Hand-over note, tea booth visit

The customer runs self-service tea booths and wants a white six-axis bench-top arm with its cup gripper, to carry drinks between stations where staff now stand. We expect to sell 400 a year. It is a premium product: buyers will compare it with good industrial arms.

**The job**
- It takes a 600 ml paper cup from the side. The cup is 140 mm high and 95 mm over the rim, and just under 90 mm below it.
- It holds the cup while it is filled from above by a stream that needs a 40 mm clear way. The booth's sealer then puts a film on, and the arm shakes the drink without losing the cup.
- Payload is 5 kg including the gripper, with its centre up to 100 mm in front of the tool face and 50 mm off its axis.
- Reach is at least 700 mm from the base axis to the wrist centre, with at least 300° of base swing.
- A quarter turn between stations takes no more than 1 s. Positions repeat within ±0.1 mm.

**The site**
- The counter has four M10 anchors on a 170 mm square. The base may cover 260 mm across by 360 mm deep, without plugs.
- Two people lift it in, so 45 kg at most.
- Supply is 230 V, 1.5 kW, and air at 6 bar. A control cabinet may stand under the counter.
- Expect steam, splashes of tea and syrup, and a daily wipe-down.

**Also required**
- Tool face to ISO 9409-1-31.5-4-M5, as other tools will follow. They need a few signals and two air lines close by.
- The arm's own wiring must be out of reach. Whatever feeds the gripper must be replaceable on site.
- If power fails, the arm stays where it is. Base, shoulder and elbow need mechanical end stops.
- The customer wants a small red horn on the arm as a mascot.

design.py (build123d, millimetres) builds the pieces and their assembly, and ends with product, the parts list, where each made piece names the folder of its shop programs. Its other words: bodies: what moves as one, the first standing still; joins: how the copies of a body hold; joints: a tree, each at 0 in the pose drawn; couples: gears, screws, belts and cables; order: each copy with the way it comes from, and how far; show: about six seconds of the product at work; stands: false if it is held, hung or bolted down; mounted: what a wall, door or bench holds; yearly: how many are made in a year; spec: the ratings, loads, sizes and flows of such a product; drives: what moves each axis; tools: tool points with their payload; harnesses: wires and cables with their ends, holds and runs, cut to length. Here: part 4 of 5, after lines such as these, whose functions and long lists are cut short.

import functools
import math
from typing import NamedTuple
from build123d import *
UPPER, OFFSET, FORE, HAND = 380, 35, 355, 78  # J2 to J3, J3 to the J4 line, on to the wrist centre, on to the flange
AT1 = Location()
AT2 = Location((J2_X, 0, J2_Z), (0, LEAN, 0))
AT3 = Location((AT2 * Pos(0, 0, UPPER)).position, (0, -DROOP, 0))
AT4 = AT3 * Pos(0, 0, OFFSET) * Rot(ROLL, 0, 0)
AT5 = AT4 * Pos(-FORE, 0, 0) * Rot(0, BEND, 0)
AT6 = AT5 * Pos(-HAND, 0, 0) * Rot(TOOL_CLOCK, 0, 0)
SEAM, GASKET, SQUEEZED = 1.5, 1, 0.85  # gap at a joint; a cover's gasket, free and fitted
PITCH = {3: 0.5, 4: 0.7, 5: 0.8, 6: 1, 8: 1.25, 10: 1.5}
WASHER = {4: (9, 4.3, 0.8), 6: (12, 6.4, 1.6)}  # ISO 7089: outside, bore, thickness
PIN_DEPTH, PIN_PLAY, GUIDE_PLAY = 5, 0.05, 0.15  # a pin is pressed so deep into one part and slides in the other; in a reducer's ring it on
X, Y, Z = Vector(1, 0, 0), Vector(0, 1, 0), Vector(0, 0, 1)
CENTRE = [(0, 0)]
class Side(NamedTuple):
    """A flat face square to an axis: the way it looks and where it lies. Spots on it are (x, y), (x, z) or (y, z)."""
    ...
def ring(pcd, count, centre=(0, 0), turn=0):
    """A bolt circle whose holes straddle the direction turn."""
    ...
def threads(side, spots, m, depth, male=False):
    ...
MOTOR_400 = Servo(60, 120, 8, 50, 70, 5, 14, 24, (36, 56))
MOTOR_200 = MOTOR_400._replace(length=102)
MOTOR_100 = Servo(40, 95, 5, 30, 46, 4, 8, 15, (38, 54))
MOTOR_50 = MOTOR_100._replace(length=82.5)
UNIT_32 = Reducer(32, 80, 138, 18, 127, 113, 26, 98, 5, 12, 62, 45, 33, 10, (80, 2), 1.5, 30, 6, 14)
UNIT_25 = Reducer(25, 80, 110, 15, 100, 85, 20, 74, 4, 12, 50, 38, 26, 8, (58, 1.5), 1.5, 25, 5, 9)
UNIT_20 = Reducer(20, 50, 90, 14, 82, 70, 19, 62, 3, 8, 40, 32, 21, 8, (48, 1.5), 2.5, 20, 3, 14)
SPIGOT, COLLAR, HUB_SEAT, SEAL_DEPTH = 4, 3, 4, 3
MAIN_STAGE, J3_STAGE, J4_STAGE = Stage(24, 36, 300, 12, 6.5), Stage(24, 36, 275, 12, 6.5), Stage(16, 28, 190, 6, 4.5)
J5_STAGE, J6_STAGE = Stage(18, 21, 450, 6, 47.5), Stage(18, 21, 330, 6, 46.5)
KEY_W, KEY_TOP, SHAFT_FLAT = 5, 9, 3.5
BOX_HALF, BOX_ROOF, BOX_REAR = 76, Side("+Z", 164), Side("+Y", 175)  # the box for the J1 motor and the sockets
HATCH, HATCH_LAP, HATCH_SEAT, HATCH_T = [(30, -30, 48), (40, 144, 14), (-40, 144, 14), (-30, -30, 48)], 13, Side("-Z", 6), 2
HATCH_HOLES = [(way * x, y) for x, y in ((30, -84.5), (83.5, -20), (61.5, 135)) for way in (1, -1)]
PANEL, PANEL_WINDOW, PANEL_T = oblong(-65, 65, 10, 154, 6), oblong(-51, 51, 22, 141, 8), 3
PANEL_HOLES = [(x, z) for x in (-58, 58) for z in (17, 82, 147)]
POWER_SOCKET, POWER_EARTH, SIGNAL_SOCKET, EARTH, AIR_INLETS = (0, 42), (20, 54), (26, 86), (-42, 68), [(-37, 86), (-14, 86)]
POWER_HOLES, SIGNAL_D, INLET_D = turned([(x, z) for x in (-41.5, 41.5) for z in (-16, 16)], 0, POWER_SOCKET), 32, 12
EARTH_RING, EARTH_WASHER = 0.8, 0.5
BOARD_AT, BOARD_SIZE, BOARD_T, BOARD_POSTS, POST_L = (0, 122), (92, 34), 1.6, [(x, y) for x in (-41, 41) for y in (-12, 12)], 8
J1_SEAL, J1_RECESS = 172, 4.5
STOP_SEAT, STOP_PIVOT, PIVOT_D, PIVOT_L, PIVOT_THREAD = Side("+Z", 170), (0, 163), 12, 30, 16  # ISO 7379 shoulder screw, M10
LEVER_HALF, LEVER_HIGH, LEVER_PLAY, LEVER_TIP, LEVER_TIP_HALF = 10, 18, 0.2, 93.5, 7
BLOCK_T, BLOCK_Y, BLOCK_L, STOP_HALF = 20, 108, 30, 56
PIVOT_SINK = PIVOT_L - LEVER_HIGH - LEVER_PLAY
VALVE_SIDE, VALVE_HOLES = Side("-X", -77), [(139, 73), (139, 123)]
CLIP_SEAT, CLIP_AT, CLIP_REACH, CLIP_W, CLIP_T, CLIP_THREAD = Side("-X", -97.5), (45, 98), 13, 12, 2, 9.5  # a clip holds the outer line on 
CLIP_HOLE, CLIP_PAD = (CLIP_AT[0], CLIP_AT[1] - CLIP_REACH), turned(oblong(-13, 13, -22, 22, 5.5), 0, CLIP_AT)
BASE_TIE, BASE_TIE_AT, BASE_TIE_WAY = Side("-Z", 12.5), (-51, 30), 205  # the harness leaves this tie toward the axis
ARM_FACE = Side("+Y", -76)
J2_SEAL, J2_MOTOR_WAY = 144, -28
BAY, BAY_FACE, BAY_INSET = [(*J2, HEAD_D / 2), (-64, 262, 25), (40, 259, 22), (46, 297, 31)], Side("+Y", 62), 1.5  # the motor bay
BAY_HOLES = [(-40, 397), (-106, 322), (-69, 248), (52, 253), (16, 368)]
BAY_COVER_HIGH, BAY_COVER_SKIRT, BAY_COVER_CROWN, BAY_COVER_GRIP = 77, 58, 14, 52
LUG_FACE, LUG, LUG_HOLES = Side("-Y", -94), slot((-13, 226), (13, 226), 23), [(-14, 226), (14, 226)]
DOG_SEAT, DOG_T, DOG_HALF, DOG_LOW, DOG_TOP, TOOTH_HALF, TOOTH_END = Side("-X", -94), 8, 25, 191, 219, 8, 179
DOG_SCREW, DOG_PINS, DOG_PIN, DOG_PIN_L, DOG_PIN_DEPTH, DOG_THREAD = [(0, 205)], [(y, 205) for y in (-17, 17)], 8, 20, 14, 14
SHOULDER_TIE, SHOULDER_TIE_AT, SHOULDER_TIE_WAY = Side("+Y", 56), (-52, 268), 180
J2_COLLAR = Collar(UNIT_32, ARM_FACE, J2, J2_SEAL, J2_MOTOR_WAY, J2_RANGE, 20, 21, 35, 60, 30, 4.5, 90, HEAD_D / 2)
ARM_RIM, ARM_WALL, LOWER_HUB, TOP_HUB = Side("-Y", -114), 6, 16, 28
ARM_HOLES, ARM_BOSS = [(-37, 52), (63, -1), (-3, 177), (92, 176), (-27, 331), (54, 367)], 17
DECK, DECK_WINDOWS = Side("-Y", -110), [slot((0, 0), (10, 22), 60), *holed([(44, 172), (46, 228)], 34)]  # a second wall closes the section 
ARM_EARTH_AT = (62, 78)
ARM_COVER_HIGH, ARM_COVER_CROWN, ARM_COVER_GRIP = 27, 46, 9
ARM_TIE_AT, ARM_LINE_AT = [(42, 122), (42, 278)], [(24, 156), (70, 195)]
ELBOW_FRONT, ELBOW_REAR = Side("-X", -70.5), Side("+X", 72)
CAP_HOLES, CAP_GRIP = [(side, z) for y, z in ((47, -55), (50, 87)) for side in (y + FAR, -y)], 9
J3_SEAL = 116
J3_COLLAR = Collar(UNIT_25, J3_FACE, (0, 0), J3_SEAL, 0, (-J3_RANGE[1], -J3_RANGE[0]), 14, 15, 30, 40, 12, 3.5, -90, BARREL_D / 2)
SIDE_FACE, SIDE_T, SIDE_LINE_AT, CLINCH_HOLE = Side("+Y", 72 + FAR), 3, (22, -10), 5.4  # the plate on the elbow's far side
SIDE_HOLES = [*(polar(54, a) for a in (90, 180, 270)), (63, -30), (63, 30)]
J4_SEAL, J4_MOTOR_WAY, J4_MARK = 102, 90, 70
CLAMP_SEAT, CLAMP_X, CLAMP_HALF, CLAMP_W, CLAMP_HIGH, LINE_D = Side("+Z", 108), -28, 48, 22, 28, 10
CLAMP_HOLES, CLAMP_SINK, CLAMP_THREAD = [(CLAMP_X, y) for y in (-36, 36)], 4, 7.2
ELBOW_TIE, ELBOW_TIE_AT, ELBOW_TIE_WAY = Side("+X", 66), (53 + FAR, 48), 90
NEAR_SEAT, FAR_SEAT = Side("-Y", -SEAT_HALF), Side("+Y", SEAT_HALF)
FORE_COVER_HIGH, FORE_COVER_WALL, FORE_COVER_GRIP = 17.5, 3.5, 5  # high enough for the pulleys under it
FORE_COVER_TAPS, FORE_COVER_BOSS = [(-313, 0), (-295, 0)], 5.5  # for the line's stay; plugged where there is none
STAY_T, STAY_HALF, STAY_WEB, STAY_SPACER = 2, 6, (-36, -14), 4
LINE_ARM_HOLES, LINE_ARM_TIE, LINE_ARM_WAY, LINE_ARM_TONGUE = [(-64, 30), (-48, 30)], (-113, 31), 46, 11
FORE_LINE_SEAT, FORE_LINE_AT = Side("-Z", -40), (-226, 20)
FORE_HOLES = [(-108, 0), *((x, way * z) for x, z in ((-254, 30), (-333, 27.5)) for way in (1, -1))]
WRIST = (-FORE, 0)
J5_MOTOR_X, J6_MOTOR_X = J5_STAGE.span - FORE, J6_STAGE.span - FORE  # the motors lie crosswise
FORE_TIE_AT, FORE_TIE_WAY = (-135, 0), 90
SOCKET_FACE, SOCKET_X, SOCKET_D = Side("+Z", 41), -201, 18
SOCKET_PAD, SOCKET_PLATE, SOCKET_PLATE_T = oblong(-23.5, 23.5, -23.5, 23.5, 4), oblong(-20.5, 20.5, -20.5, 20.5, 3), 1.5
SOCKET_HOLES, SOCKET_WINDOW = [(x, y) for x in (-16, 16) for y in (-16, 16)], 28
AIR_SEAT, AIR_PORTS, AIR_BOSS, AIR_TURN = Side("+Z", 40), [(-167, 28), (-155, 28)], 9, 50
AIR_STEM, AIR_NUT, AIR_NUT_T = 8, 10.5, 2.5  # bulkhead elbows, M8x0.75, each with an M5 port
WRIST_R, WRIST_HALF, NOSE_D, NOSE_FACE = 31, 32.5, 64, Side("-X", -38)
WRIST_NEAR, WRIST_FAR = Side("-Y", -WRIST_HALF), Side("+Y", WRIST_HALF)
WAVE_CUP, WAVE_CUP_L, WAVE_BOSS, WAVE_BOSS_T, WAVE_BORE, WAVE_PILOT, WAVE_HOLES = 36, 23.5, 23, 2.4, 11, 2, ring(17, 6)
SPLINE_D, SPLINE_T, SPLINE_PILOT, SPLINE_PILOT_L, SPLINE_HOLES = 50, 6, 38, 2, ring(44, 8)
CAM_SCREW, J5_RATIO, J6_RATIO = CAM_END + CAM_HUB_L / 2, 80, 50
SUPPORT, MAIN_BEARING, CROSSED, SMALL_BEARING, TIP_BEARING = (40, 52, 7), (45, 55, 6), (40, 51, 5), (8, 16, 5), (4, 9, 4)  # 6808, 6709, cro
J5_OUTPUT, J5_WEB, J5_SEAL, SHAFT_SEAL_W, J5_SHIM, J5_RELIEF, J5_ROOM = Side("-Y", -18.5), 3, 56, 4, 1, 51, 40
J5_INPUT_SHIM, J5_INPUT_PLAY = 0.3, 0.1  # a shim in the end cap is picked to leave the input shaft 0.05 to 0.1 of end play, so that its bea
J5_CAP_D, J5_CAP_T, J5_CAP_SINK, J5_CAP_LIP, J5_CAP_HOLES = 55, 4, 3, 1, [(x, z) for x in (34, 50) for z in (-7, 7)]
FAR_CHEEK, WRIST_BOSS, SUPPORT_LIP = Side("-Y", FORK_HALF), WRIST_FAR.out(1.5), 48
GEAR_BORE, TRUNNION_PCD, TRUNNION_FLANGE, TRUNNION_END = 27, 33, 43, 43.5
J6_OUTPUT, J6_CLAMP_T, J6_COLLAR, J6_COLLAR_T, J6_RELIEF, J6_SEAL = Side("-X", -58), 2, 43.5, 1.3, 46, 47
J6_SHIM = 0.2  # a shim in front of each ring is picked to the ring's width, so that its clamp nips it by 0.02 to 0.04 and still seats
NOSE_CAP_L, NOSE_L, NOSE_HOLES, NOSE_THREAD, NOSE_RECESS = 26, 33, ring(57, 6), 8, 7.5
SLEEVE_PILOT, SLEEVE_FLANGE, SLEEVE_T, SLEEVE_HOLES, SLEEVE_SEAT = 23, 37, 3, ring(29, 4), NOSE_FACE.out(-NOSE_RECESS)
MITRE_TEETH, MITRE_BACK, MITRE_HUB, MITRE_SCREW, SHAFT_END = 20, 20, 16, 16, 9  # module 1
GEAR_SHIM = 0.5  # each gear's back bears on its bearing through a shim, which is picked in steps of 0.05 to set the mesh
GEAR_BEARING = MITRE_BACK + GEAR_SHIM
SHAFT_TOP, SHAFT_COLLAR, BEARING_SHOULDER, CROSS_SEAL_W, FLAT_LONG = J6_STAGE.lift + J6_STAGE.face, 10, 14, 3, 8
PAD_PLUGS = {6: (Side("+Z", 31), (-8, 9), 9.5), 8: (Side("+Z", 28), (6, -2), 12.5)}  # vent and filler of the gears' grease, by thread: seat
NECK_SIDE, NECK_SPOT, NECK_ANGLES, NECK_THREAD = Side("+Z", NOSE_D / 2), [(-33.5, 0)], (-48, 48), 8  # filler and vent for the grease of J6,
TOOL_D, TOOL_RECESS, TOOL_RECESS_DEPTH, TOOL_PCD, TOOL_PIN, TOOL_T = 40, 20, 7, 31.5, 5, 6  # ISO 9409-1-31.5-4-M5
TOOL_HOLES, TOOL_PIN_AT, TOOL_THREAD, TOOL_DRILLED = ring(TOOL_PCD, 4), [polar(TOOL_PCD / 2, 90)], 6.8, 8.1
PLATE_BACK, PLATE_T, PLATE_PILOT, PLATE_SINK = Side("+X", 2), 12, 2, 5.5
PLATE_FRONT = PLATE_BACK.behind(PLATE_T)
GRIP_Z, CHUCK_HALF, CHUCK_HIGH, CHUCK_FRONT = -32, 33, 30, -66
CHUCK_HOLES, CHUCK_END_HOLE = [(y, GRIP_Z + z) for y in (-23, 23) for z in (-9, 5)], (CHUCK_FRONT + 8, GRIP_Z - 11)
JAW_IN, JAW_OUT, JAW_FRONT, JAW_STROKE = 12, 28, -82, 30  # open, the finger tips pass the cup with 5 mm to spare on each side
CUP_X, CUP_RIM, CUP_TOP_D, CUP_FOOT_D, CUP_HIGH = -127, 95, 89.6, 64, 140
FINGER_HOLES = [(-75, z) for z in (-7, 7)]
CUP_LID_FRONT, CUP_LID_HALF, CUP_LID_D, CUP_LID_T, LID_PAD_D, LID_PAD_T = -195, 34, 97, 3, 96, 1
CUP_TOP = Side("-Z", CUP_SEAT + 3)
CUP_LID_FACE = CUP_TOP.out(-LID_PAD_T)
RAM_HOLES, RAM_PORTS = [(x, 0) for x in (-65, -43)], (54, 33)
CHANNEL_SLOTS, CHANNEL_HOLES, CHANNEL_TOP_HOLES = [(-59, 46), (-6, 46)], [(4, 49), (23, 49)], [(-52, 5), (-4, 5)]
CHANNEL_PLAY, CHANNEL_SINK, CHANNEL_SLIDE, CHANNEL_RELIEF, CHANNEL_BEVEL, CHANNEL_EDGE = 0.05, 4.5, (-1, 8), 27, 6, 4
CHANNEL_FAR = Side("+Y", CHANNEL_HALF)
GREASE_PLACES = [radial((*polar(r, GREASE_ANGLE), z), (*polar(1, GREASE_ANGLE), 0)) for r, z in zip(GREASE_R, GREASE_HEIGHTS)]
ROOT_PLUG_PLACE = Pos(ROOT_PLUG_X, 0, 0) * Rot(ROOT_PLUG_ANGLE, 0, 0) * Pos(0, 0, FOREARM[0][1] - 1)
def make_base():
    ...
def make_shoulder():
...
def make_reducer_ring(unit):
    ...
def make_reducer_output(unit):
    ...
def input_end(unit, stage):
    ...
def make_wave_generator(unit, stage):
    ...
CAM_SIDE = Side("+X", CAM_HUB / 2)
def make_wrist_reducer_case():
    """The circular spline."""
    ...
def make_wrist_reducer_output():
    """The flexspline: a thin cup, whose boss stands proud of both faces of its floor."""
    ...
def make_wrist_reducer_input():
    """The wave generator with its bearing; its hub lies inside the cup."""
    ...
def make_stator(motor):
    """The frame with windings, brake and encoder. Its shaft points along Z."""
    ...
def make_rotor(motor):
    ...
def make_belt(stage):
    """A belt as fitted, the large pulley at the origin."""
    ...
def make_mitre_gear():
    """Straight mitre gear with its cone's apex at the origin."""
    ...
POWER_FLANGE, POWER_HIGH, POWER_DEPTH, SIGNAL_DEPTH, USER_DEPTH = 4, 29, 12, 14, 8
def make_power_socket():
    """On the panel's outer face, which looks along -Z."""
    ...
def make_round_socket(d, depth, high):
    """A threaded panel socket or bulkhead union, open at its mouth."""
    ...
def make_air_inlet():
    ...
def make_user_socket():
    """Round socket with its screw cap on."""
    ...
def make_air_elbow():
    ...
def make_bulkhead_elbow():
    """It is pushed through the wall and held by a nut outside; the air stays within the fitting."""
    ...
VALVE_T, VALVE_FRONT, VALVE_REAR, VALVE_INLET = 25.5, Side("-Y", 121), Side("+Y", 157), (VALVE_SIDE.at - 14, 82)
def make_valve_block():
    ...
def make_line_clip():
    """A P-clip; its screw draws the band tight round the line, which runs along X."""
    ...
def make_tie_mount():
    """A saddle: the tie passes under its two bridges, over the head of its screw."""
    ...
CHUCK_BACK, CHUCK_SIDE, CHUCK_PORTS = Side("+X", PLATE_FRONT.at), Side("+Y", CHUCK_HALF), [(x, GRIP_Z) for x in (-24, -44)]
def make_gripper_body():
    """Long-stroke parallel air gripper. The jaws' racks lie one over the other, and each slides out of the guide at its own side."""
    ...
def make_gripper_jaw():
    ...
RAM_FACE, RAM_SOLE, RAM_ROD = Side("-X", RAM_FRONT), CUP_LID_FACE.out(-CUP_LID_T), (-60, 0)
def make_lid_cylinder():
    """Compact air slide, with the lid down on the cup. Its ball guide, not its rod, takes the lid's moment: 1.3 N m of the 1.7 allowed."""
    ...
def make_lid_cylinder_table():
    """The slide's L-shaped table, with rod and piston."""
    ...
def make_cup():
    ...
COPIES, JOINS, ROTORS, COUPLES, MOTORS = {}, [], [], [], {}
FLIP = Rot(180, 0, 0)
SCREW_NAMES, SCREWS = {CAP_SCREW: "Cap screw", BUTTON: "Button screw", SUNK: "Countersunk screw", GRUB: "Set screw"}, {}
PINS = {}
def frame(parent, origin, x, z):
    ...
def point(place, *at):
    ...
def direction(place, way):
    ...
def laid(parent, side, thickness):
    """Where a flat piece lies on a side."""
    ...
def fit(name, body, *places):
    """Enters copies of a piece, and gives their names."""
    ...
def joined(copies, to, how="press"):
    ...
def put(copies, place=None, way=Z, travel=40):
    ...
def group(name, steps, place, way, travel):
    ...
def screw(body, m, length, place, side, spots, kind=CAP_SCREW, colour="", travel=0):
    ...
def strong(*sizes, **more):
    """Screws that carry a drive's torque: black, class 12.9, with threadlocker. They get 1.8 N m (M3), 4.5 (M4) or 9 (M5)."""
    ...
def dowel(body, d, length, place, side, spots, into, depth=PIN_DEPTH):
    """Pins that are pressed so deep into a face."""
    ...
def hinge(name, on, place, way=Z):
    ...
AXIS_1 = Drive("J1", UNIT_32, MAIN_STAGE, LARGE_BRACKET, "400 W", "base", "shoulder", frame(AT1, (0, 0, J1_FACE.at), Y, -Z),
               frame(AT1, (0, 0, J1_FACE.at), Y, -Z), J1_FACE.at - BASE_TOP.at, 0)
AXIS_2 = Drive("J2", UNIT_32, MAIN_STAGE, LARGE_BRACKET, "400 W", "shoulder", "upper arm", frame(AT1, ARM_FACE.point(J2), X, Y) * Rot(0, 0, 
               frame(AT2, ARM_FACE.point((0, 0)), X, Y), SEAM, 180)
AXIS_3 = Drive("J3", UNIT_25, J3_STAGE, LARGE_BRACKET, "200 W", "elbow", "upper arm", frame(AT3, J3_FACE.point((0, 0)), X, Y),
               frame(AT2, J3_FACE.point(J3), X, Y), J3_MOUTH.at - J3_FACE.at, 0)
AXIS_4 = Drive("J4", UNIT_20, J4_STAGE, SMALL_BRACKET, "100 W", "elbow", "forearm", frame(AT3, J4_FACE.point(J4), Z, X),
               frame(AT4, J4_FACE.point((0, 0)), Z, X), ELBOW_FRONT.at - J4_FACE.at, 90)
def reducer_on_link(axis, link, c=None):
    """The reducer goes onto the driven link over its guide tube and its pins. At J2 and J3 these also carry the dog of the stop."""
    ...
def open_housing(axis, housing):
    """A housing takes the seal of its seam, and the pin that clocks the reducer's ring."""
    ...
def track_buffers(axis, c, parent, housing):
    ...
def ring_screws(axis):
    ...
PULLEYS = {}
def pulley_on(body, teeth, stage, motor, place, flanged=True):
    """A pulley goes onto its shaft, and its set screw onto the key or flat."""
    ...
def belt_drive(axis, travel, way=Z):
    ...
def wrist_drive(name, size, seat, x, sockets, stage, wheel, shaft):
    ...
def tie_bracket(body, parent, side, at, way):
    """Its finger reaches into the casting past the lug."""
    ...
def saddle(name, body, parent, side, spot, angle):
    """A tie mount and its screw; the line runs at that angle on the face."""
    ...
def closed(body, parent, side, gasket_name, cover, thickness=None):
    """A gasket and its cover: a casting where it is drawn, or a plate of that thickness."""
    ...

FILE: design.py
def shoulder_on_base():
    blocks = [Pos(STOP_SEAT.point((way * (LEVER_HALF + BLOCK_T / 2), BLOCK_Y))) for way in (1, -1)]
    steps = [put(fit("Base", "base", AT1)), *open_housing(AXIS_1, "Base-1"), put(joined(fit("Lever buffer", "base", *blocks), "Base-1", "glue"), AT1),
             put(fit("Stop lever", "base", AT1), AT1), put(fit("Pivot screw", "base", Pos(STOP_SEAT.out(-PIVOT_SINK).point(STOP_PIVOT))), AT1, Z, 50)]
    steps += [put(fit("Grease plug M8", "base", place), place) for place in GREASE_PLACES]
    shoulder = [put(fit("Shoulder", "shoulder", AT1)), *reducer_on_link(AXIS_1, "Shoulder-1"), screw("shoulder", 6, 6, AT1, LUG_FACE.out(-1), LUG_HOLES, GRUB, "black"),
                dowel("shoulder", DOG_PIN, DOG_PIN_L, AT1, DOG_SEAT, DOG_PINS, "Shoulder-1", DOG_PIN_DEPTH), put(fit("Shoulder dog", "shoulder", AT1), AT1, -X),
                screw("shoulder", 8, 20, AT1, DOG_FACE, DOG_SCREW, SUNK)]
    return [*steps, *group("shoulder", shoulder, AT1, Z, 80), ring_screws(AXIS_1), *belt_drive(AXIS_1, 170), *tie_bracket("base", AT1, BASE_TIE, BASE_TIE_AT, BASE_TIE_WAY)]


def upper_arm_on_shoulder():
    arm = [put(fit("Upper arm", "upper arm", AT2)), *reducer_on_link(AXIS_2, "Upper arm-1", J2_COLLAR), *reducer_on_link(AXIS_3, "Upper arm-1", J3_COLLAR)]
    steps = [*open_housing(AXIS_2, "Shoulder-1"), track_buffers(AXIS_2, J2_COLLAR, AT1, "Shoulder-1"), *group("upper arm", arm, AT1, -Y, 100), ring_screws(AXIS_2), *belt_drive(AXIS_2, 130)]
    steps += tie_bracket("shoulder", AT1, SHOULDER_TIE, SHOULDER_TIE_AT, SHOULDER_TIE_WAY)
    steps += [put(fit("Toothed washer", "upper arm", AT2 * DECK.places([ARM_EARTH_AT])[0]), AT2, -Y), screw("upper arm", 4, 8, AT2, DECK.out(EARTH_WASHER + EARTH_RING), [ARM_EARTH_AT])]
    return steps + [step for name, at in zip(("arm low", "arm high"), ARM_TIE_AT) for step in saddle(name, "upper arm", AT2, DECK, at, 90)]


def elbow_and_forearm():
    elbow = [put(fit("Elbow", "elbow", AT3)), *open_housing(AXIS_3, "Elbow-1"), track_buffers(AXIS_3, J3_COLLAR, AT3, "Elbow-1"), *open_housing(AXIS_4, "Elbow-1")]
    forearm = [put(fit("Forearm", "forearm", AT4)), *reducer_on_link(AXIS_4, "Forearm-1"), put(fit("Grease plug M6", "forearm", AT4 * ROOT_PLUG_PLACE), AT4 * ROOT_PLUG_PLACE)]
    ports = []
    for spot in AIR_PORTS:
        way_out = [direction(AT4, way) for way in (Z * -(AIR_SEAT.at - AIR_BOSS - 5), X * (J5_MOTOR_X - spot[0]), Y * 60)]
        ports += [{"put": fit("Bulkhead elbow", "forearm", AT4 * Pos(AIR_SEAT.out(-AIR_BOSS).point(spot)) * FLIP * Rot(0, 0, AIR_TURN)), "path": way_out},
                  put(fit("Bulkhead nut", "forearm", AT4 * Pos(AIR_SEAT.point(spot))), AT4, Z, 10)]
    ports += [put(fit("Air port plug", "forearm", *(AT4 * place for place in AIR_SEAT.out(AIR_NUT_T).places(AIR_PORTS))), AT4)]
    return [*group("elbow", elbow, AT3, Y, 100), ring_screws(AXIS_3), *group("forearm", forearm, AT3, -X, 80), ring_screws(AXIS_4),
            *belt_drive(AXIS_4, 140), *belt_drive(AXIS_3, 170, X), *tie_bracket("elbow", AT3, ELBOW_TIE, ELBOW_TIE_AT, ELBOW_TIE_WAY),
            *tie_bracket("forearm", AT4, NEAR_SEAT, FORE_TIE_AT, FORE_TIE_WAY), *ports]


J5_UNIT, J5_DRIVEN = frame(AT4, J5_OUTPUT.point(WRIST), X, -Y), frame(AT5, J5_OUTPUT.point((0, 0)), X, -Y)
J6_UNIT, J6_DRIVEN = frame(AT5, J6_OUTPUT.point((0, 0)), Y, X), frame(AT6, (HAND + J6_OUTPUT.at, 0, 0), Y, X)
FORK, CROSS, NOSE_AXIS = AT4 * Pos(-FORE, 0, 0), frame(AT5, (0, 0, 0), -X, Y), frame(AT5, (0, 0, 0), Y, -X)
J6_GEAR, NOSE, TOOL = NOSE_AXIS * Rot(0, 0, 180 / MITRE_TEETH), NOSE_AXIS * Pos(0, 0, -NOSE_FACE.at), frame(AT6, (0, 0, 0), -Y, -X)


def mitre_gear(body, place):
    """It is pushed home on its shim before its set screw is tightened."""
    shim, gear = fit("Gear shim", body, place * Pos(0, 0, MITRE_BACK)), fit("Mitre gear", body, place)
    return [put(shim, place, -Z, 20), put(gear, place, -Z, 20), screw(body, 3, 4, place, Side("+X", SHAFT_FLAT + 4), [(0, MITRE_SCREW)], GRUB)]


def wave_generator(name, place):
    """It goes onto its shaft as far as the collar."""
    cam = fit(f"{name} reducer input", f"{name} input", place)
    return [put(cam, place, -Z, 25), screw(f"{name} input", 3, 4, place, Side("+X", SHAFT_FLAT + 4), [(0, CAM_SCREW)], GRUB)]


def bearing(name, body, journal, housing, place, way):
    """It is pressed onto its journal by the inner ring; the outer ring slides in its seat."""
    return put([*joined(fit(f"Bearing {name} inner ring", body, place), journal), *fit(f"Bearing {name} outer ring", housing, place)], place, way, 40)


def seated_bearing(name, body, seat, inner, place, way, travel):
    """It is pressed into its seat by the outer ring; its journal slides in."""
    return put([*fit(f"Bearing {name} inner ring", inner, place), *joined(fit(f"Bearing {name} outer ring", body, place), seat)], place, way, travel)


def bend_drive():
    """The wrist is held in the fork, and journal, cup, spline, input shaft and end cap go in through the near cheek. The cup's screws are driven through the far one."""
    body = [put(fit("Wrist body", "wrist", AT5)), seated_bearing("6709", "wrist", "Wrist body-1", "forearm", J5_DRIVEN * Pos(0, 0, JOURNAL_END), Z, 20),
            put(joined(fit("J5 seal", "wrist", frame(AT5, WRIST_NEAR.point((0, 0)), X, Y)), "Wrist body-1"), AT5, -Y, 10)]
    journal = [put(fit("J5 journal", "forearm", J5_UNIT)), put(fit("Bearing shim", "forearm", J5_UNIT * Pos(0, 0, JOURNAL_STEP - J5_SHIM)), J5_UNIT, -Z, 10)]
    cup = [put(fit("J5 reducer output", "wrist", J5_DRIVEN)), put(fit("J5 cup clamp", "wrist", J5_DRIVEN), J5_DRIVEN, Z, 30)]
    seats = "J5 input", "J5 input shaft-1"
    shaft = [put(fit("J5 input shaft", "J5 input", J5_UNIT)), bearing("688", *seats, "forearm", J5_UNIT * Pos(0, 0, J5_BEARING), Z), *wave_generator("J5", J5_UNIT),
             bearing("684", *seats, "wrist", J5_UNIT * Pos(0, 0, J5_TIP), -Z)]
    cap = [put(fit("J5 end cap", "forearm", FORK)), put(fit("J5 input shim", "forearm", J5_UNIT * Pos(0, 0, J5_BEARING + SMALL_BEARING[2] + J5_INPUT_PLAY)), J5_UNIT, -Z, 15)]
    return [seated_bearing("6808", "forearm", "Forearm-1", "wrist", CROSS * Pos(0, 0, WRIST_BOSS.at), -Z, 90),
            {"group": "wrist", "steps": body}, {"put": ["@wrist"], "path": [direction(AT4, -Y), direction(AT4, X * -90)]},
            *group("J5 journal", journal, J5_UNIT, Z, 30), *group("J5 cup", cup, J5_UNIT, Z, 30), strong("wrist", 4, 12, J5_DRIVEN, Side("-Z", -J5_WEB), WAVE_HOLES, travel=70),
            put(fit("J5 reducer case", "forearm", J5_UNIT), J5_UNIT, Z, 20), *group("J5 input", shaft, J5_UNIT, Z, 30), *group("J5 end cap", cap, J5_UNIT, Z, 25),
            strong("forearm", 3, 12, FORK, J5_CAP_TOP.out(-J5_CAP_SINK), SPLINE_HOLES), strong("forearm", 4, 12, FORK, J5_CAP_TOP, J5_CAP_HOLES)]


def twist_drive():
    """The input shaft goes into the wrist in its sleeve. The nose is built on the bench, and goes on over the wave generator."""
    seats, outer = ("J6 input", "J6 input shaft-1", "wrist"), SLEEVE_END - SMALL_BEARING[2]
    shaft = [put(fit("J6 input shaft", "J6 input", J6_GEAR)), bearing("688", *seats, J6_GEAR * Pos(0, 0, outer), -Z), put(fit("J6 input sleeve", "wrist", NOSE_AXIS), J6_GEAR, -Z, 30),
             put(fit("Pulley spacer", "J6 input", J6_GEAR * Pos(0, 0, GEAR_BEARING + SMALL_BEARING[2])), J6_GEAR, -Z, 25),
             bearing("688", *seats, J6_GEAR * Pos(0, 0, GEAR_BEARING), -Z), *mitre_gear("J6 input", J6_GEAR)]
    flange = [put(fit("Tool flange", "hand", TOOL)), dowel("hand", TOOL_PIN, 2 * PIN_DEPTH, TOOL, TOOL_FACE, TOOL_PIN_AT, "Tool flange-1"),
              put(fit("J6 inner shim", "hand", TOOL * Pos(0, 0, TOOL_BACK.at + CROSSED[2])), TOOL, -Z, 15),
              bearing("4005", "hand", "Tool flange-1", "wrist", TOOL * Pos(0, 0, TOOL_BACK.at), -Z),
              put(fit("J6 clamp ring", "hand", J6_DRIVEN * Pos(0, 0, -J6_CLAMP_T)), J6_DRIVEN, Z, 10), put(fit("J6 reducer output", "hand", J6_DRIVEN), J6_DRIVEN, Z, 10),
              strong("hand", 4, 10, J6_DRIVEN, Side("+Z", WAVE_BOSS_T), WAVE_HOLES, travel=35)]
    nose = [put(fit("Nose cap", "wrist", NOSE)), *group("tool flange", flange, TOOL, Z, 40), put(fit("J6 reducer case", "wrist", J6_UNIT), J6_UNIT, Z, 15),
            strong("wrist", 3, 12, J6_UNIT, Side("+Z", WAVE_CUP_L), SPLINE_HOLES)]
    front = [put(fit("Nose ring", "wrist", NOSE)), put(joined(fit("J6 seal", "wrist", NOSE * Pos(0, 0, NOSE_L - SHAFT_SEAL_W)), "Nose ring-1"), NOSE, Z, 10),
             put(fit("J6 outer shim", "wrist", NOSE * Pos(0, 0, NOSE_BEARING + CROSSED[2])), NOSE, -Z, 10)]
    return [*group("J6 input", shaft, NOSE, Z, 40), screw("wrist", 3, 8, NOSE_AXIS, Side("+Z", SLEEVE_END), SLEEVE_HOLES, SUNK),
            *wave_generator("J6", J6_GEAR * Pos(0, 0, -J6_OUTPUT.at) * FLIP), *group("nose", nose, NOSE, Z, 25), *group("nose ring", front, NOSE, Z, 20),
            screw("wrist", 3, 35, NOSE, NOSE_SEAT, NOSE_HOLES)]

# The gears and both reducers run in grease. It is shut in by two plugs, three lip seals, sealed bearings, and flange sealant under the trunnion, the end cap and the nose.
def wrist_in_fork():
    steps, seats = [*bend_drive(), *twist_drive()], ("cross shaft", "Cross shaft-1", "wrist")
    shaft = [put(fit("Cross shaft", "cross shaft", CROSS)), bearing("688", *seats, CROSS * Pos(0, 0, GEAR_BEARING), -Z), *mitre_gear("cross shaft", CROSS)]
    trunnion = [put(fit("Trunnion", "wrist", CROSS)), put(joined(fit("Cross shaft seal", "wrist", CROSS * Pos(0, 0, WRIST_HALF - CROSS_SEAL_W)), "Trunnion-1"), CROSS, -Z, 15),
                *group("cross shaft", shaft, CROSS, -Z, 40), bearing("688", *seats, CROSS * Pos(0, 0, TRUNNION_END - SMALL_BEARING[2]), Z)]
    steps += [*group("trunnion", trunnion, CROSS, Z, 50), screw("wrist", 3, 20, CROSS, Side("+Z", TRUNNION_END), ring(TRUNNION_PCD, 4), SUNK),
              put(fit("Pulley spacer", "cross shaft", CROSS * Pos(0, 0, TRUNNION_END)), CROSS, Z, 15)]
    hinge("J5 input", "forearm", J5_UNIT, -Z)
    hinge("J6 input", "wrist", J6_UNIT)
    hinge("cross shaft", "wrist", CROSS)
    COUPLES.extend([{"follows": "J5 input", "drive": "J5", "ratio": -J5_RATIO, "between": ["J5 reducer input-1", "J5 reducer output-1"], "unit": True},
                    {"follows": "J6 input", "drive": "J6", "ratio": -J6_RATIO, "between": ["J6 reducer input-1", "J6 reducer output-1"], "unit": True},
                    {"follows": "cross shaft", "drive": "J6 input", "ratio": 1, "between": ["Mitre gear-2", "Mitre gear-1"]}])
    for name, size, seat, x, sockets, stage, shaft, place in (("J5", "100 W", NEAR_SEAT, J5_MOTOR_X, 180, J5_STAGE, "J5 input", J5_UNIT * Pos(0, 0, J5_OUTPUT.at)),
                                                              ("J6", "50 W", FAR_SEAT, J6_MOTOR_X, 0, J6_STAGE, "cross shaft", CROSS)):
        wheel, fitted = pulley_on(shaft, stage.large, stage, MOTOR_100, place * Pos(0, 0, stage.lift + stage.face) * FLIP, False)
        steps += [*fitted, *wrist_drive(name, size, seat, x, sockets, stage, wheel, shaft)]
    return steps + [*(put(fit(f"Grease plug M{m}", "wrist", AT5 * seat.places([spot])[0]), AT5) for m, (seat, spot, _) in PAD_PLUGS.items()),
                    *(screw("wrist", 3, 6, AT5 * Rot(angle, 0, 0), NECK_SIDE, NECK_SPOT, SUNK) for angle in NECK_ANGLES)]


PANEL_AT = laid(AT1, BOX_REAR.out(SQUEEZED), PANEL_T)
BOARD_PLACE, USER_PLATE = PANEL_AT * Pos(*BOARD_AT, POST_L), AT4 * Pos(SOCKET_X, 0, SOCKET_FACE.out(SQUEEZED).at)
USER_SOCKET = USER_PLATE * Pos(0, 0, SOCKET_PLATE_T)


def sockets_and_panel():
    """The sockets come with their own seals, and screws in open holes go in with thread sealant."""
    outside, inside = Side("-Z", 0), Side("+Z", PANEL_T)

    def on(side, spots):
        return [PANEL_AT * place for place in side.places(spots)]

    plate = [put(fit("Socket plate", "forearm", USER_PLATE)), put(fit("User socket", "forearm", USER_SOCKET), AT4), put(fit("Panel nut M18", "forearm", USER_PLATE * FLIP), AT4, -Z, 15)]
    panel = [put(fit("Connector panel", "base", PANEL_AT)), put(joined(fit("Standoff", "base", *on(Side("+Z", 0), BOARD_HOLES)), "Connector panel-1"), PANEL_AT, -Z, 15),
             put(joined(fit("Earth stud", "base", *on(Side("+Z", 0), [EARTH])), "Connector panel-1"), PANEL_AT, -Z, 15),
             put(fit("Toothed washer", "base", *on(inside, [EARTH])), PANEL_AT, Z, 15),
             put(fit("Earth nut", "base", *on(inside.out(EARTH_RING + EARTH_WASHER), [EARTH])), PANEL_AT, Z, 15),
             put(fit("Power socket", "base", PANEL_AT), PANEL_AT, -Z), screw("base", 4, 8, PANEL_AT, outside.out(POWER_FLANGE), POWER_HOLES),
             put(fit("Signal socket", "base", *on(outside, [SIGNAL_SOCKET])), PANEL_AT, -Z), put(fit("Panel nut M32", "base", *on(inside, [SIGNAL_SOCKET])), PANEL_AT),
             put(fit("Air inlet", "base", *on(outside, AIR_INLETS)), PANEL_AT, -Z), put(fit("Panel nut M12", "base", *on(inside, AIR_INLETS)), PANEL_AT),
             put(fit("Battery board", "base", BOARD_PLACE), PANEL_AT), screw("base", 3, 8, BOARD_PLACE, Side("+Z", BOARD_T), BOARD_POSTS)]
    return [put(fit("Socket gasket", "forearm", USER_PLATE * Pos(0, 0, -SQUEEZED)), AT4), *group("socket plate", plate, AT4, Z, 20),
            screw("forearm", 3, 8, USER_PLATE, Side("+Z", SOCKET_PLATE_T), SOCKET_HOLES, BUTTON, "black"),
            put(fit("Panel gasket", "base", laid(AT1, BOX_REAR, GASKET)), AT1, Y), *group("panel", panel, AT1, Y, 50), screw("base", 4, 10, PANEL_AT, outside, PANEL_HOLES, BUTTON)]


SIDE_OUTSIDE, FAR_COVER = SIDE_FACE.out(SQUEEZED + SIDE_T), AT4 * FLIP
# The saddles of the outer line, from the base outward
LINE_MOUNTS = [("shoulder", "shoulder", AT1, BAY_LINE_SEAT, BAY_LINE_AT[0], 5), ("head", "shoulder", AT1, BAY_LINE_SEAT, BAY_LINE_AT[1], 116),
               ("arm", "upper arm", AT2, ARM_FACE, ARM_LINE_AT[0], 90), ("turn", "upper arm", AT2, ARM_FACE, ARM_LINE_AT[1], -90),
               ("side", "elbow", AT3, SIDE_OUTSIDE, SIDE_LINE_AT, 92), ("root", "forearm", AT4, FORE_LINE_SEAT, FORE_LINE_AT, 40)]
CLAMP, CLIP = AT3 * Pos(CLAMP_X, 0, CLAMP_SEAT.at + CLAMP_HIGH / 2), frame(AT1, CLIP_SEAT.point(CLIP_AT), Y, -X)
FORK_POST = frame(FAR_COVER, FORE_COVER_TOP.point(FORE_COVER_TAPS[0]), X, -Y)
FORK_CLIP = FORK_POST * Pos(0, -CLIP_REACH, STAY_T + STAY_SPACER)


def covers():
    gasket_step, plate_step = closed("elbow", AT3, SIDE_FACE, "Elbow side gasket", "Elbow side plate", SIDE_T)
    nut = fit("Clinch nut", "elbow", AT3 * SIDE_OUTSIDE.behind(SIDE_T).places([SIDE_LINE_AT])[0])
    steps = [*closed("base", AT1, HATCH_SEAT, "Bottom gasket", "Bottom plate", HATCH_T), screw("base", 4, 8, AT1, HATCH_SEAT.out(SQUEEZED + HATCH_T), HATCH_HOLES, BUTTON),
             *closed("shoulder", AT1, BAY_FACE, "Shoulder gasket", "Shoulder cover"), screw("shoulder", 4, 60, AT1, BAY_RIM.out(BAY_COVER_GRIP), BAY_HOLES),
             *closed("upper arm", AT2, ARM_RIM, "Upper arm gasket", "Upper arm cover"), screw("upper arm", 4, 16, AT2, ARM_COVER_RIM.out(ARM_COVER_GRIP), ARM_HOLES),
             gasket_step, *group("side plate", [put(plate_step["put"]), put(joined(nut, "Elbow side plate-1"), AT3, -Y, 5)], AT3, Y, 80), screw("elbow", 4, 8, AT3, SIDE_OUTSIDE, SIDE_HOLES, BUTTON),
             *closed("elbow", AT3, ELBOW_REAR, "Elbow cap gasket", "Elbow cap"), screw("elbow", 4, 16, AT3, CAP_RIM.out(CAP_GRIP), CAP_HOLES)]
    for place in (AT4, FAR_COVER):
        steps += [*closed("forearm", place, NEAR_SEAT, "Forearm gasket", "Forearm cover"), screw("forearm", 3, 10, place, FORE_COVER_RIM.out(FORE_COVER_GRIP), FORE_HOLES)]
    steps.append(screw("forearm", 4, 5, AT4, FORE_COVER_TOP.out(-0.5), FORE_COVER_TAPS, GRUB, "black"))
    return steps + [put(joined(fit("Horn", "upper arm", AT2), "Upper arm cover-1", "glue"), AT2, -Y)]


JAWS = {"far jaw": AT6 * Pos(0, 0, GRIP_Z), "near jaw": AT6 * Pos(0, 0, GRIP_Z) * FLIP}
GRIPPER_ELBOWS = [*(frame(AT6, CHUCK_SIDE.point(spot), Z, Y) for spot in CHUCK_PORTS), *(frame(AT6, RAM_FACE.point((0, z)), way, -X) for z, way in zip(RAM_PORTS, (Y - Z, Y - 2 * Z)))]


def gripper_and_line():
    jaws = [copy for body, place in JAWS.items() for copy in fit("Gripper jaw", body, place)]
    chuck = [put(fit("Gripper plate", "hand", AT6)), put([*fit("Gripper body", "hand", AT6), *jaws], AT6, -X), screw("hand", 4, 20, AT6, PLATE_BACK, CHUCK_HOLES),
             put(fit("Air elbow", "hand", *GRIPPER_ELBOWS[:2]), AT6, Y, 10)]
    for body, place in JAWS.items():
        chuck += [put(fit("Finger", body, place), place, Y), screw(body, 4, 16, place, FINGER_SIDE.out(-FINGER_SINK), FINGER_HOLES, colour="black")]
    ram = [put([*fit("Lid cylinder", "hand", AT6), *fit("Lid cylinder table", "lid", AT6)]), put(fit("Cup lid", "lid", laid(AT6, RAM_SOLE, CUP_LID_T)), AT6, -Z),
           put(joined(fit("Lid pad", "lid", AT6 * Pos(CUP_X, 0, CUP_TOP.at)), "Cup lid-1", "glue"), AT6, -Z),
           screw("lid", 4, 8, AT6, CUP_LID_FACE, RAM_HOLES), put(fit("Air elbow", "hand", *GRIPPER_ELBOWS[2:]), AT6, -X, 10), put(fit("Lid bracket", "hand", AT6), AT6)]

    def bracket_screws(k):
        return [screw("hand", 4, 10, AT6, CHANNEL_ROOF, CHANNEL_TOP_HOLES[k:k + 1]), screw("hand", 4, 16, AT6, CHANNEL_SIDE.out(-CHANNEL_SINK), CHANNEL_SLOTS[k:k + 1], colour="black")]

    return [*group("gripper", chuck, TOOL, Z, 20), strong("hand", 5, 10, AT6, PLATE_FRONT.out(-PLATE_SINK), TOOL_HOLES),
            put(joined(fit("Cup", "far jaw", AT6 * Pos(CUP_X, 0, CUP_TOP.at)), "Finger-1", "rests"), AT6, Z, CUP_HIGH + 10),
            *group("lid", [*ram, *bracket_screws(0)], AT6, Z, 90), *bracket_screws(1),
            put(fit("Valve block", "base", AT1), AT1, -X), screw("base", 4, 30, AT1, VALVE_SIDE.out(VALVE_T), VALVE_HOLES),
            put(fit("Line clip", "base", CLIP), AT1, -X), screw("base", 4, 10, AT1, CLIP_SEAT.out(CLIP_T), [CLIP_HOLE], BUTTON),
            *(step for mount in LINE_MOUNTS for step in saddle(*mount)),
            put(fit("Line stay", "forearm", FORK_POST), FORK_POST, Z, 10), screw("forearm", 4, 8, FORK_POST, Side("+Z", STAY_T), STAY_HOLES[1:], BUTTON),
            put(fit("Clip spacer", "forearm", FORK_POST * Pos(0, 0, STAY_T)), FORK_POST, Z, 10), put(fit("Fork clip", "forearm", FORK_CLIP), FORK_POST, Z, 20),
            screw("forearm", 4, 12, FORK_POST, Side("+Z", STAY_T + STAY_SPACER + CLIP_T), CENTRE, BUTTON),
            put(fit("Line arm", "hand", laid(AT6, CHANNEL_FAR, STAY_T)), AT6, Y, 10), screw("hand", 4, 8, AT6, CHANNEL_FAR.out(STAY_T), LINE_ARM_HOLES, BUTTON),
            put(fit("Line clamp half", "elbow", CLAMP * FLIP), AT3), put(fit("Line clamp half", "elbow", CLAMP), AT3),
            screw("elbow", 4, 30, AT3, CLAMP_SEAT.out(CLAMP_HIGH - CLAMP_SINK), CLAMP_HOLES)]


ORDER = [*shoulder_on_base(), *upper_arm_on_shoulder(), *elbow_and_forearm(), *wrist_in_fork(), *sockets_and_panel(), *covers(), *gripper_and_line()]


def placed(name, piece=None):
    piece = piece or (make_screw(*SCREWS[name]) if name in SCREWS else make_pin(*PINS[name]) if name in PINS else make_pulley(*PULLEYS[name]))
    return [place * piece for _, place in COPIES[name]]


if __name__ == "__main__":
    assembly = Compound(children=[
        *placed("Base", make_base()),  # Base
        *placed("J1 seal", make_face_seal(J1_SEAL, J1_RECESS)),  # J1 seal
        *placed("Lever buffer", make_lever_buffer()),  # Lever buffer
        *placed("Stop lever", make_stop_lever()),  # Stop lever
        *placed("Pivot screw", make_pivot_screw()),  # Pivot screw
        *placed("Shoulder dog", make_shoulder_dog()),  # Shoulder dog
        *placed("Grease plug M8", make_plug(8, 12, 8)),  # Grease plug M8
        *placed("Shoulder", make_shoulder()),  # Shoulder
        *placed("Guide tube 32", make_guide_tube_32()),  # Guide tube 32
        *placed("Reducer 32 output", make_reducer_output(UNIT_32)),  # Reducer 32 output
        *placed("Reducer 32 ring", make_reducer_ring(UNIT_32)),  # Reducer 32 ring
        *placed("Reducer 32 input", make_wave_generator(UNIT_32, MAIN_STAGE)),  # Reducer 32 input
        *placed("O-ring 32", make_o_ring(*UNIT_32.o_ring)),  # O-ring 32
        *placed("Input pulley 32", make_input_pulley_32()),  # Input pulley 32
        *placed("Large motor bracket", make_large_motor_bracket()),  # Large motor bracket
        *placed("Motor 400 W stator", make_stator(MOTOR_400)),  # Motor 400 W stator
        *placed("Motor 400 W rotor", make_rotor(MOTOR_400)),  # Motor 400 W rotor
        *placed("J1 belt", make_belt(MAIN_STAGE)),  # J1 belt
        *placed("Tie bracket", make_tie_bracket()),  # Tie bracket
        *placed("Upper arm", make_upper_arm()),  # Upper arm
        *placed("Stop dog 32", make_stop_dog_32()),  # Stop dog 32
        *placed("Track buffer 32", make_track_buffer(J2_COLLAR)),  # Track buffer 32
        *placed("Track buffer 25", make_track_buffer(J3_COLLAR)),  # Track buffer 25
        *placed("Guide tube 25", make_guide_tube_25()),  # Guide tube 25
        *placed("Reducer 25 output", make_reducer_output(UNIT_25)),  # Reducer 25 output
        *placed("Reducer 25 ring", make_reducer_ring(UNIT_25)),  # Reducer 25 ring
        *placed("Reducer 25 input", make_wave_generator(UNIT_25, J3_STAGE)),  # Reducer 25 input
        *placed("Stop dog 25", make_stop_dog_25()),  # Stop dog 25
        *placed("O-ring 25", make_o_ring(*UNIT_25.o_ring)),  # O-ring 25
        *placed("J2 seal", make_face_seal(J2_SEAL, SEAL_DEPTH)),  # J2 seal
        *placed("J2 belt", make_belt(MAIN_STAGE)),  # J2 belt
        *placed("Toothed washer", make_sleeve(8, 4.3, EARTH_WASHER)),  # Toothed washer
        *placed("Elbow", make_elbow()),  # Elbow
        *placed("J3 seal", make_face_seal(J3_SEAL, SEAL_DEPTH)),  # J3 seal
        *placed("J4 seal", make_face_seal(J4_SEAL, SEAL_DEPTH)),  # J4 seal
        *placed("Forearm", make_forearm()),  # Forearm
        *placed("Guide tube 20", make_guide_tube_20()),  # Guide tube 20
        *placed("Reducer 20 output", make_reducer_output(UNIT_20)),  # Reducer 20 output
        *placed("Reducer 20 ring", make_reducer_ring(UNIT_20)),  # Reducer 20 ring
        *placed("Reducer 20 input", make_wave_generator(UNIT_20, J4_STAGE)),  # Reducer 20 input
        *placed("O-ring 20", make_o_ring(*UNIT_20.o_ring)),  # O-ring 20
        *placed("Grease plug M6", make_plug(6, 9, 6)),  # Grease plug M6
        *placed("Air elbow", make_air_elbow()),  # Air elbow
        *placed("Bulkhead elbow", make_bulkhead_elbow()),  # Bulkhead elbow
        *placed("Bulkhead nut", make_sleeve(AIR_NUT, AIR_STEM, AIR_NUT_T)),  # Bulkhead nut
        *placed("Air port plug", make_plug(5, 8, 4)),  # Air port plug
        *placed("Input pulley 20", make_input_pulley_20()),  # Input pulley 20
        *placed("Small motor bracket", make_small_motor_bracket()),  # Small motor bracket
        *placed("Motor 100 W stator", make_stator(MOTOR_100)),  # Motor 100 W stator
        *placed("Motor 100 W rotor", make_rotor(MOTOR_100)),  # Motor 100 W rotor
        *placed("Motor 50 W stator", make_stator(MOTOR_50)),  # Motor 50 W stator
        *placed("Motor 50 W rotor", make_rotor(MOTOR_50)),  # Motor 50 W rotor
        *placed("J4 belt", make_belt(J4_STAGE)),  # J4 belt
        *placed("Input pulley 25", make_input_pulley_25()),  # Input pulley 25
        *placed("Motor 200 W stator", make_stator(MOTOR_200)),  # Motor 200 W stator
        *placed("Motor 200 W rotor", make_rotor(MOTOR_200)),  # Motor 200 W rotor
        *placed("J3 belt", make_belt(J3_STAGE)),  # J3 belt
        *placed("J5 seal", make_sleeve(J5_SEAL, SPLINE_D - 0.2, SHAFT_SEAL_W)),  # J5 seal
        *placed("Wrist body", make_wrist_body()),  # Wrist body
        *placed("J5 reducer case", make_wrist_reducer_case()),  # J5 reducer case
        *placed("J5 reducer output", make_wrist_reducer_output()),  # J5 reducer output
        *placed("J5 reducer input", make_wrist_reducer_input()),  # J5 reducer input
        *placed("J5 journal", make_j5_journal()),  # J5 journal
        *placed("J5 cup clamp", make_j5_cup_clamp()),  # J5 cup clamp
        *placed("J5 input shaft", make_j5_input_shaft()),  # J5 input shaft
        *placed("J5 end cap", make_j5_end_cap()),  # J5 end cap
        *placed("J6 reducer case", make_wrist_reducer_case()),  # J6 reducer case
        *placed("J6 reducer output", make_wrist_reducer_output()),  # J6 reducer output
        *placed("J6 reducer input", make_wrist_reducer_input()),  # J6 reducer input
        *placed("J6 input shaft", make_j6_input_shaft()),  # J6 input shaft
        *placed("J6 input sleeve", make_j6_input_sleeve()),  # J6 input sleeve
        *placed("J6 clamp ring", make_j6_clamp_ring()),  # J6 clamp ring
        *placed("Mitre gear", make_mitre_gear()),  # Mitre gear
        *placed("Gear shim", make_sleeve(SHAFT_COLLAR, SMALL_BEARING[0] + 0.1, GEAR_SHIM)),  # Gear shim
        *placed("Nose cap", make_nose_cap()),  # Nose cap
        *placed("Nose ring", make_nose_ring()),  # Nose ring
        *placed("J6 seal", make_sleeve(J6_SEAL, TOOL_D - 0.2, SHAFT_SEAL_W)),  # J6 seal
        *placed("Tool flange", make_tool_flange()),  # Tool flange
        *placed("Trunnion", make_trunnion()),  # Trunnion
        *placed("Bearing 6808 inner ring", make_inner_ring(*SUPPORT)),  # Bearing 6808 inner ring
        *placed("Bearing 6808 outer ring", make_outer_ring(*SUPPORT)),  # Bearing 6808 outer ring
        *placed("Bearing 6709 inner ring", make_inner_ring(*MAIN_BEARING)),  # Bearing 6709 inner ring
        *placed("Bearing 6709 outer ring", make_outer_ring(*MAIN_BEARING)),  # Bearing 6709 outer ring
        *placed("Bearing 4005 inner ring", make_inner_ring(*CROSSED)),  # Bearing 4005 inner ring
        *placed("Bearing 4005 outer ring", make_outer_ring(*CROSSED)),  # Bearing 4005 outer ring
        *placed("Bearing 688 inner ring", make_inner_ring(*SMALL_BEARING)),  # Bearing 688 inner ring
        *placed("Bearing 688 outer ring", make_outer_ring(*SMALL_BEARING)),  # Bearing 688 outer ring
        *placed("Bearing 684 inner ring", make_inner_ring(*TIP_BEARING)),  # Bearing 684 inner ring
        *placed("Bearing 684 outer ring", make_outer_ring(*TIP_BEARING)),  # Bearing 684 outer ring
        *placed("Bearing shim", make_sleeve(MAIN_BEARING[0] + 3, MAIN_BEARING[0] + 0.1, J5_SHIM)),  # Bearing shim
        *placed("J5 input shim", make_sleeve(SMALL_BEARING[1] - 0.1, BEARING_SHOULDER, J5_INPUT_SHIM)),  # J5 input shim
        *placed("J6 inner shim", make_sleeve(J6_COLLAR, CROSSED[0] + 0.1, J6_SHIM)),  # J6 inner shim
        *placed("J6 outer shim", make_sleeve(CROSSED[1] - 0.1, J6_RELIEF, J6_SHIM)),  # J6 outer shim
        *placed("Cross shaft", make_cross_shaft()),  # Cross shaft
        *placed("Cross shaft seal", make_sleeve(BEARING_SHOULDER, SHAFT_COLLAR - 0.2, CROSS_SEAL_W)),  # Cross shaft seal
        *placed("Pulley spacer", make_sleeve(SHAFT_COLLAR, SMALL_BEARING[0] + 0.1, J6_STAGE.lift - TRUNNION_END)),  # Pulley spacer
        *placed("Wrist motor plate", make_wrist_motor_plate()),  # Wrist motor plate
        *placed("J5 belt", make_belt(J5_STAGE)),  # J5 belt
        *placed("J6 belt", make_belt(J6_STAGE)),  # J6 belt
        *placed("Socket plate", make_socket_plate()),  # Socket plate
        *placed("User socket", make_user_socket()),  # User socket
        *placed("Panel nut M18", make_nut(SOCKET_D, 22, 3)),  # Panel nut M18
        *placed("Connector panel", make_connector_panel()),  # Connector panel
        *placed("Standoff", make_sleeve(POST_HOLE, 3, POST_L)),  # Standoff
        *placed("Earth stud", make_stud(4, 12)),  # Earth stud
        *placed("Earth nut", make_nut(4, 7, 3.2)),  # Earth nut
        *placed("Power socket", make_power_socket()),  # Power socket
        *placed("Signal socket", make_round_socket(SIGNAL_D, SIGNAL_DEPTH, 20)),  # Signal socket
        *placed("Panel nut M32", make_nut(SIGNAL_D, 36, 5)),  # Panel nut M32
        *placed("Air inlet", make_air_inlet()),  # Air inlet
        *placed("Panel nut M12", make_nut(INLET_D, 18, 6)),  # Panel nut M12
        *placed("Battery board", make_battery_board()),  # Battery board
        *placed("Socket gasket", make_socket_gasket()),  # Socket gasket
        *placed("Panel gasket", make_panel_gasket()),  # Panel gasket
        *placed("Bottom gasket", make_bottom_gasket()),  # Bottom gasket
        *placed("Bottom plate", make_bottom_plate()),  # Bottom plate
        *placed("Shoulder gasket", make_shoulder_gasket()),  # Shoulder gasket
        *placed("Shoulder cover", make_shoulder_cover()),  # Shoulder cover
        *placed("Upper arm gasket", make_upper_arm_gasket()),  # Upper arm gasket
        *placed("Upper arm cover", make_upper_arm_cover()),  # Upper arm cover
        *placed("Elbow side gasket", make_elbow_side_gasket()),  # Elbow side gasket
        *placed("Elbow side plate", make_elbow_side_plate()),  # Elbow side plate
        *placed("Clinch nut", make_clinch_nut()),  # Clinch nut
        *placed("Elbow cap gasket", make_elbow_cap_gasket()),  # Elbow cap gasket
        *placed("Elbow cap", make_elbow_cap()),  # Elbow cap
        *placed("Forearm gasket", make_forearm_gasket()),  # Forearm gasket
        *placed("Forearm cover", make_forearm_cover()),  # Forearm cover
        *placed("Horn", make_horn()),  # Horn
        *placed("Gripper jaw", make_gripper_jaw()),  # Gripper jaw
        *placed("Gripper plate", make_gripper_plate()),  # Gripper plate
        *placed("Gripper body", make_gripper_body()),  # Gripper body
        *placed("Finger", make_finger()),  # Finger
        *placed("Lid cylinder", make_lid_cylinder()),  # Lid cylinder
        *placed("Lid cylinder table", make_lid_cylinder_table()),  # Lid cylinder table
        *placed("Cup lid", make_cup_lid()),  # Cup lid
        *placed("Lid pad", make_lid_pad()),  # Lid pad
        *placed("Lid bracket", make_lid_bracket()),  # Lid bracket
        *placed("Cup", make_cup()),  # Cup
        *placed("Valve block", make_valve_block()),  # Valve block
        *placed("Line clip", make_line_clip()),  # Line clip
        *placed("Clip spacer", make_sleeve(10, 4.3, STAY_SPACER)),  # Clip spacer
        *placed("Line stay", make_line_stay()),  # Line stay
        *placed("Line arm", make_line_arm()),  # Line arm
        *placed("Fork clip", make_line_clip()),  # Fork clip
        *placed("Tie mount", make_tie_mount()),  # Tie mount

        *placed("Line clamp half", make_line_clamp_half()),  # Line clamp half
        *placed("Washer M4", make_sleeve(*WASHER[4])),  # Washer M4
        *placed("Washer M6", make_sleeve(*WASHER[6])),  # Washer M6
        *placed("Pulley 16 teeth"),  # Pulley 16 teeth
        *placed("Pulley 18 teeth"),  # Pulley 18 teeth
        *placed("Pulley 21 teeth"),  # Pulley 21 teeth
        *placed("Pulley 24 teeth"),  # Pulley 24 teeth
        *placed("Dowel pin 3x10"),  # Dowel pin 3x10
        *placed("Dowel pin 4x10"),  # Dowel pin 4x10
        *placed("Dowel pin 5x10"),  # Dowel pin 5x10
        *placed("Dowel pin 5x30"),  # Dowel pin 5x30
        *placed("Dowel pin 6x10"),  # Dowel pin 6x10
        *placed("Dowel pin 6x35"),  # Dowel pin 6x35
        *placed("Dowel pin 8x20"),  # Dowel pin 8x20
        *placed("Black button screw M3x8"),  # Black button screw M3x8
        *placed("Black cap screw M3x10"),  # Black cap screw M3x10
        *placed("Black cap screw M3x12"),  # Black cap screw M3x12
        *placed("Black cap screw M3x16"),  # Black cap screw M3x16
        *placed("Black cap screw M3x20"),  # Black cap screw M3x20
        *placed("Black cap screw M4x10"),  # Black cap screw M4x10
        *placed("Black cap screw M4x12"),  # Black cap screw M4x12
        *placed("Black cap screw M4x14"),  # Black cap screw M4x14
        *placed("Black cap screw M4x16"),  # Black cap screw M4x16
        *placed("Black cap screw M4x25"),  # Black cap screw M4x25
        *placed("Black cap screw M4x40"),  # Black cap screw M4x40
        *placed("Black cap screw M5x10"),  # Black cap screw M5x10
        *placed("Black cap screw M5x14"),  # Black cap screw M5x14
        *placed("Black cap screw M5x20"),  # Black cap screw M5x20
        *placed("Black cap screw M5x30"),  # Black cap screw M5x30
        *placed("Black cap screw M5x60"),  # Black cap screw M5x60
        *placed("Black cap screw M6x20"),  # Black cap screw M6x20
        *placed("Black set screw M4x5"),  # Black set screw M4x5
        *placed("Black set screw M6x6"),  # Black set screw M6x6
        *placed("Button screw M4x8"),  # Button screw M4x8
        *placed("Button screw M4x10"),  # Button screw M4x10
        *placed("Button screw M4x12"),  # Button screw M4x12
        *placed("Cap screw M3x8"),  # Cap screw M3x8
        *placed("Cap screw M3x10"),  # Cap screw M3x10
        *placed("Cap screw M3x35"),  # Cap screw M3x35
        *placed("Cap screw M4x8"),  # Cap screw M4x8
        *placed("Cap screw M4x10"),  # Cap screw M4x10
        *placed("Cap screw M4x16"),  # Cap screw M4x16
        *placed("Cap screw M4x20"),  # Cap screw M4x20
        *placed("Cap screw M4x30"),  # Cap screw M4x30
        *placed("Cap screw M4x60"),  # Cap screw M4x60
        *placed("Countersunk screw M3x6"),  # Countersunk screw M3x6
        *placed("Countersunk screw M3x8"),  # Countersunk screw M3x8
        *placed("Countersunk screw M3x20"),  # Countersunk screw M3x20
        *placed("Countersunk screw M8x20"),  # Countersunk screw M8x20
        *placed("Set screw M3x4"),  # Set screw M3x4
        *placed("Set screw M3x6"),  # Set screw M3x6
        *placed("Set screw M4x6"),  # Set screw M4x6
    ])


def made(name, material, finish, **more):
    return name, {"folder": name.lower().replace(" ", "_"), "material": material, "finish": finish, **more}


def bought(name, what, finish, **more):
    return name, {"bought": what, "finish": finish, **more}


def bought_screw(name, kind, m, length):
    black = name.startswith("Black")
    grade = " with locking patch" if kind == GRUB else " 12.9" if black and kind == CAP_SCREW else ""
    return bought(name, f"{kind} M{m}x{length}{grade}", "blackened steel" if black else "stainless steel")


def listed(found):
    return [{key: point(Location(), *value) if isinstance(value, Vector) else value for key, value in thread.items()} for thread in found]


def thread(d, z0, z1, male=True, pitch=None):
    return [{"male": male, "d": d, "pitch": pitch or PITCH[d], "from": [0, 0, z0], "to": [0, 0, z1]}]


def hollow_reducer(unit, stage, grams):
    what = f"hollow strain wave reducer size {unit.size}, {unit.ratio}:1, sealed, with crossed roller bearing"
    return [bought(f"Reducer {unit.size} ring", what, "steel", grams=grams[0], threads=listed(threads(Side("+Z", unit.length), ring(unit.ring_pcd, unit.count), unit.screw, 2.5 * unit.screw + 2))),
            bought(f"Reducer {unit.size} output", what, "steel", grams=grams[1]),
            bought(f"Reducer {unit.size} input", what, "steel", grams=grams[2], threads=listed(threads(input_end(unit, stage), unit.hub_holes, 3, 8))),
            bought(f"O-ring {unit.size}", "ORING {}x{}".format(*unit.o_ring), "black rubber")]


def wrist_reducer(name, ratio):
    what = f"strain wave reducer, component set size 14, high-torque cup type, {ratio}:1, with solid wave generator of bore {SMALL_BEARING[0]}"
    return [bought(f"{name} reducer case", what, "steel", grams=42), bought(f"{name} reducer output", what, "steel", grams=14),
            bought(f"{name} reducer input", what, "steel", grams=36, threads=listed(threads(CAM_SIDE, [(0, CAM_SCREW)], 3, 3)))]


def bought_bearing(name, what, size, grams):
    return [bought(f"Bearing {name} {part} ring", "{} {}x{}x{}".format(what, *size), "steel", grams=grams / 2) for part in ("inner", "outer")]


def servo_motor(size, torque, grams):
    what = f"AC servo motor {size} 200 V, {torque} N m, 7000 rpm, with 24 V brake, absolute encoder and short shaft"
    return [bought(f"Motor {size} stator", what, "black paint", grams=grams[0]), bought(f"Motor {size} rotor", what, "steel", grams=grams[1])]


def bought_pin(name, d, length):
    return bought(name, f"hardened dowel pin ISO 8734, {d} m6 x {length}" if length > 2 * PIN_DEPTH else f"ISO2338 {d}x{length}", "steel", material="steel")


def bought_pulley(name, teeth, face, motor, flanged):
    side, spots, m, depth = set_screw_thread(teeth, face, motor)
    what = f"timing pulley HTD {teeth}-5M, {'flanged' if flanged else 'plain'}, bore {motor.shaft} H7{' with keyway' * (motor.shaft > 8)}"
    return bought(name, what, "aluminium", material="aluminium", threads=listed(threads(side, spots, m, depth)))


CAST, BAR, WHITE, BLACK, NBR = "aluminium A356", "aluminium 6061-T6", "#e9eaec paint", "black anodised", "rubber NBR"
CHUCK, RAM = f"long-stroke parallel air gripper, twin cylinder 16 mm, {2 * JAW_STROKE} mm stroke", "compact slide air cylinder with recirculating ball guide, bore 10, stroke 10"
PIECES = dict([
    *(made(name, CAST, WHITE) for name in ("Base", "Shoulder", "Shoulder cover", "Upper arm", "Upper arm cover", "Elbow", "Elbow cap", "Forearm", "Forearm cover", "Wrist body")),
    *(made(name, BAR, "aluminium") for name in ("Large motor bracket", "Small motor bracket", "Trunnion", "J5 end cap", "J6 input sleeve", "Input pulley 32", "Input pulley 25", "Input pulley 20")),
    *(made(name, BAR, BLACK) for name in ("Gripper plate", "Finger", "Lid bracket")),
    *(made(f"Guide tube {size}", "acetal (POM)", "white plastic") for size in (32, 25, 20)), made("Line clamp half", "acetal (POM)", "white plastic"),
    *(made(name, "steel DC01", "zinc steel") for name in ("Bottom plate", "Connector panel", "Tie bracket", "Socket plate")),
    made("Elbow side plate", "aluminium 5052-H32", WHITE), made("Line stay", "stainless steel 304", "stainless steel"), made("Line arm", "steel DC01", "blackened steel"),
    made("Lid pad", "silicone", "black rubber"),
    *(made(f"{name} gasket", NBR, "grey rubber") for name in ("Bottom", "Panel", "Shoulder", "Upper arm", "Elbow cap", "Elbow side", "Forearm")),
    made("Socket gasket", NBR, "black rubber"), made("Cup lid", "aluminium 5052-H32", BLACK), made("Nose cap", BAR, WHITE), made("Nose ring", BAR, WHITE),
    *(made(name, "stainless steel 303", "stainless steel") for name in ("Tool flange", "J5 journal")), made("Shoulder dog", "steel C45", WHITE),
    *(made(name, "steel C45", "steel") for name in ("Cross shaft", "J5 input shaft", "J6 input shaft", "J5 cup clamp", "J6 clamp ring")),
    *(made(name, "steel C45", "blackened steel") for name in ("Stop dog 32", "Stop dog 25", "Stop lever", "Wrist motor plate")),
    made("Horn", "resin", "#d21f1a paint"), made("Battery board", "FR4", "green plastic"),
    *hollow_reducer(UNIT_32, MAIN_STAGE, (1000, 1600, 600)), *hollow_reducer(UNIT_25, J3_STAGE, (450, 980, 400)), *hollow_reducer(UNIT_20, J4_STAGE, (320, 650, 250)),
    *wrist_reducer("J5", J5_RATIO), *wrist_reducer("J6", J6_RATIO),
    *servo_motor("400 W", 1.27, (1350, 350)), *servo_motor("200 W", 0.64, (1000, 250)), *servo_motor("100 W", 0.32, (500, 100)), *servo_motor("50 W", 0.16, (420, 80)),
    *(bought(f"J{k} belt", f"timing belt HTD {stage.length}-5M-{stage.width}", "black rubber", material="rubber")
      for k, stage in enumerate((MAIN_STAGE, MAIN_STAGE, J3_STAGE, J4_STAGE, J5_STAGE, J6_STAGE), 1)),
    *(bought(f"J{k} seal", f"axial lip seal {d} NBR", "black rubber", material=NBR) for k, d in enumerate((J1_SEAL, J2_SEAL, J3_SEAL, J4_SEAL), 1)),
    bought("J5 seal", f"shaft seal {SPLINE_D}x{J5_SEAL}x{SHAFT_SEAL_W} NBR", "black rubber", material=NBR),
    bought("J6 seal", f"shaft seal {TOOL_D}x{J6_SEAL}x{SHAFT_SEAL_W} NBR", "black rubber", material=NBR),
    *bought_bearing("6808", "ball bearing 6808-2RS", SUPPORT, 32), *bought_bearing("6709", "ball bearing 6709-2RS", MAIN_BEARING, 25),
    *bought_bearing("688", "ball bearing 688-2RS", SMALL_BEARING, 4), *bought_bearing("684", "ball bearing 684-2Z", TIP_BEARING, 1),
    *bought_bearing("4005", "slim crossed roller bearing", CROSSED, 27),
